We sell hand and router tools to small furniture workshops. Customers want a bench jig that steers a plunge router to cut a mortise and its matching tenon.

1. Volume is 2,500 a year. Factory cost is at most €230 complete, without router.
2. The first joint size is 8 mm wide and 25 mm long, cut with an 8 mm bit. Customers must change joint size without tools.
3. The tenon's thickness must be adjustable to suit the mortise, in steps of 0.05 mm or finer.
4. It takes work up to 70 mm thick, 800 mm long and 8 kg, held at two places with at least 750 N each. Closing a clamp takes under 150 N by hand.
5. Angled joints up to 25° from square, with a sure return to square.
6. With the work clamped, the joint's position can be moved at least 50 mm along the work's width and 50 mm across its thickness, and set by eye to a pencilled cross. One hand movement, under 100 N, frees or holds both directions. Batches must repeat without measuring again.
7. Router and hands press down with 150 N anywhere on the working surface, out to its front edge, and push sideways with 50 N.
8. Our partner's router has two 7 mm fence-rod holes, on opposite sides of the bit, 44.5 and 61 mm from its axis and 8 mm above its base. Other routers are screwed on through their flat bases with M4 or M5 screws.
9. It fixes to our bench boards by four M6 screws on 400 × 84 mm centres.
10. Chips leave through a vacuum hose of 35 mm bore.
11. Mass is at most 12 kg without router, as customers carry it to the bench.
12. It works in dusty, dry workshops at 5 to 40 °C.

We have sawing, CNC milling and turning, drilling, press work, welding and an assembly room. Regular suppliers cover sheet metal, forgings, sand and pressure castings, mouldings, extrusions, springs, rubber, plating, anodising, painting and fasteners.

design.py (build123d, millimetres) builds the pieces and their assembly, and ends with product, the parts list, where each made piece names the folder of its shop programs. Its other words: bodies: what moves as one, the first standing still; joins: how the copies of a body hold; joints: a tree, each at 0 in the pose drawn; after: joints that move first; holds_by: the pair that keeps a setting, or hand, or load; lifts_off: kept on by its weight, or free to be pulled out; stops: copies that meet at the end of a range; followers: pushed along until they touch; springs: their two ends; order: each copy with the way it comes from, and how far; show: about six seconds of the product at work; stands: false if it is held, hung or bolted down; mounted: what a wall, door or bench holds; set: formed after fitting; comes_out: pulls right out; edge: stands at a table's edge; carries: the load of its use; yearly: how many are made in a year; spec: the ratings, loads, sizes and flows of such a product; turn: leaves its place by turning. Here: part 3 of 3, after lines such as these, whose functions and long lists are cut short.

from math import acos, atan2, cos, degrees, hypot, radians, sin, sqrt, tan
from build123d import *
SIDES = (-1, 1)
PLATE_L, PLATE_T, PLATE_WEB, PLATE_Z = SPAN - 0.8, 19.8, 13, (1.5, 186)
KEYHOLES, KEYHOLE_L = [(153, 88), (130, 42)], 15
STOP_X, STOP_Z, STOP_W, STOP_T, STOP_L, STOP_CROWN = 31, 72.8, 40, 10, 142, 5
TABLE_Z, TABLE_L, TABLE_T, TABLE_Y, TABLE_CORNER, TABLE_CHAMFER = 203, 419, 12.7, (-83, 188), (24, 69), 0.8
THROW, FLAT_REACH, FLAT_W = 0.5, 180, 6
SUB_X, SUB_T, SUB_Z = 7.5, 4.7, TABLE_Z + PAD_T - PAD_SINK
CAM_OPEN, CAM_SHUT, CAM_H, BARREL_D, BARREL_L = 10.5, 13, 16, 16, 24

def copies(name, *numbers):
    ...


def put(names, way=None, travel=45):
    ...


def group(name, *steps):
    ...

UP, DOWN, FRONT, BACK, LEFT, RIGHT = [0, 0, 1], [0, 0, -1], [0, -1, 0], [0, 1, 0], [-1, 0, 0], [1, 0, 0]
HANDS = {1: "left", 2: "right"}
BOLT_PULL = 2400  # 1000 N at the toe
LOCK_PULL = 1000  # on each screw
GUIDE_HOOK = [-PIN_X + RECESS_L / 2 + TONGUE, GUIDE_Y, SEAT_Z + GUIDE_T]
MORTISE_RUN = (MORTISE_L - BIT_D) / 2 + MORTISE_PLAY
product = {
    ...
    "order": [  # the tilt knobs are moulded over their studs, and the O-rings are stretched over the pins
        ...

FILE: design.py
        group("table", put(["Table-1"]), put([*copies("Table pad", 1, 2, 3, 4), "Track-1", *copies("Detent spring", 1, 2)], UP),
              put(copies("Track screw", 1, 2, 3, 4), DOWN), put(copies("Detent ball", 1, 2), UP), put(["Sight-1"], UP),
              put(copies("Sight rail", 1, 2), UP), put(copies("Rail screw", 1, 2, 3, 4), UP),
              {"put": ["Guide-1"], "turn": {"at": GUIDE_HOOK, "axis": BACK, "angle": 3.5}, "path": [[-3, 0, 0], [0, 0, 30]]},
              put(["Latch spring-1"], UP), put(["Latch-1"], UP), put(["Latch screw-1"], UP),
              put(copies("Limit stop", 3, 4), UP), put(copies("Limit nut", 3, 4), DOWN), put(copies("Limit screw", 3, 4), UP)), put(["@table"], UP),

        *[step for n in HANDS for step in (
            group(f"lock {n}", put([f"Pull-down block-{n}"]), put(copies("Block spring", 2 * n + 5, 2 * n + 6), UP), put([f"Push-up sleeve-{n}"], UP)),
            put([f"@lock {n}"], DOWN))],
        put(copies("Lock washer", 1, 2), UP), put(copies("Disc spring", 1, 2), UP), put(copies("Lock screw", 1, 2), UP, 55),
        put(["Lock rod-1"], RIGHT, 420), put(["Rod clip-1"], DOWN),
        group("plate", put(["Clamp plate-1"]), put(["Vacuum box-1"], BACK), put(copies("Box screw", 1, 2, 3, 4), BACK),
              put(["Square stop-1", *copies("Outrigger screw", 1, 2)], FRONT)), put(["@plate"], FRONT, 200),
        group("left fan", put(["Left quadrant-1"]), put(["Pivot pin-1"], RIGHT)), put(["@left fan"], LEFT), put(copies("Quadrant screw", 1, 2, 3), LEFT),
        group("right fan", put(["Right quadrant-1"]), put(["Pivot pin-2"], LEFT)), put(["@right fan"], RIGHT), put(copies("Quadrant screw", 4, 5, 6), RIGHT),
        put(["Lock handle-1"], RIGHT), put(["Spring pin-1"], BACK),
        put(["Pointer-1", "Knob washer-1"], LEFT), put(["Knob washer-2"], RIGHT), put(["Pointer screw-1"], LEFT),
        *[step for n, way in ((1, LEFT), (2, RIGHT)) for step in (
            group(f"knob {n}", put([f"Knob stud-{n}"]), put([f"Tilt knob-{n}"], way)), put([f"@knob {n}"], way))],
        {"put": ["Stop bolt-1"], "path": [[-STOP_X, 0, 0], [0, -45, 0]]},
        group("side stop", put(["Side stop-1"]), put(["Squaring block-1"], BACK), put(copies("Block screw", 1, 2), FRONT)), put(["@side stop"], FRONT),
        put(["Stop washer-1"], FRONT), put(["Stop lever-1"], FRONT),
        *[step for n, s in zip(HANDS, SIDES) for step in (
            {"put": [f"Clamp bolt-{n}"], "path": [[s * KEYHOLE_L, 0, 0], [0, -140, 0]]},
            *[put([f"{name}-{n}"], FRONT, 150) for name in ("Nut washer", "Clamp nut", "Clamp spring", "Lifter")],
            group(f"arm {n}", put([f"Clamp arm-{n}"]), put([f"Heel pad-{n}", f"Toe pad-{n}"], BACK)), put([f"@arm {n}"], FRONT, 150),
            put([f"Swivel pad-{n}"], FRONT, 80), put([f"Step washer-{n}"], FRONT, 80),
            group(f"lever {n}", put([f"Lower lever half-{n}"]), put([f"Barrel nut-{n}"], [0, 0, -s]), put([f"Upper lever half-{n}"], [0, 0, -s])),
            put([f"@lever {n}"], FRONT, 80))],
        group("sub-base", put(["Sub-base-1"]), put(["Handle-1", *copies("Pin bush", 1, 2), *copies("Shim", 1, 2, 3, 4)], UP),
              put(copies("Handle screw", 1, 2), DOWN), put(copies("Router rod", 1, 2), UP), put(copies("U-post", 1, 2, 3, 4), UP),
              put(copies("Post screw", 1, 2, 3, 4), DOWN), put(copies("Rod screw", 1, 2, 3, 4), UP),
              *[step for n in HANDS for step in (
                  group(f"pin {n}", put([f"Guide pin-{n}"]), put([f"O-ring-{n}"], UP), put([f"Pin knob-{n}"], UP)), put([f"@pin {n}"], UP))]),
        put(["@sub-base"], UP),
    ],
    "show": [
        {"move": {"left cam": 90, "right cam": 90, "lock": 90}, "seconds": 0.8},
        {"move": {"left cam": 0, "right cam": 0, "table y": 30, "table x": 20}, "seconds": 1},
        {"move": {"lock": 0}, "seconds": 0.5},
        {"move": {"rout": -MORTISE_RUN - SUB_X}, "seconds": 0.7},
        {"move": {"rout": 0}, "seconds": 0.7},
        {"move": {"left knob": 180, "right knob": 180}, "seconds": 0.5},
        {"move": {"tilt": 30}, "seconds": 1},
        {"move": {"tilt": 0}, "seconds": 1},
    ],
    "carries": [{"on": ["Sub-base-1"], "newtons": 150}],  # router and hands
    "stands": False,
    "mounted": ["Left housing-1", "Right housing-1"],

    "edge": [0, -1, -PLATE_T],
    "spec": {
        "grams": 10500,
        "work": [*[{"drive": "lock", "by": "hand", "out": f"{hand} draw", "travel": THROW, "newtons": LOCK_PULL} for hand in HANDS.values()],
                 *[{"drive": f"{hand} cam", "by": "hand", "out": f"{hand} saddle.slide", "travel": CAM_SHUT - CAM_OPEN, "newtons": BOLT_PULL} for hand in HANDS.values()]],
        "loads": [{"on": "Handle-1", "newtons": 50, "way": RIGHT}, {"on": "Table-1", "newtons": 150, "way": DOWN, "at": [0, TABLE_Y[0], TABLE_Z]}],
    },
}
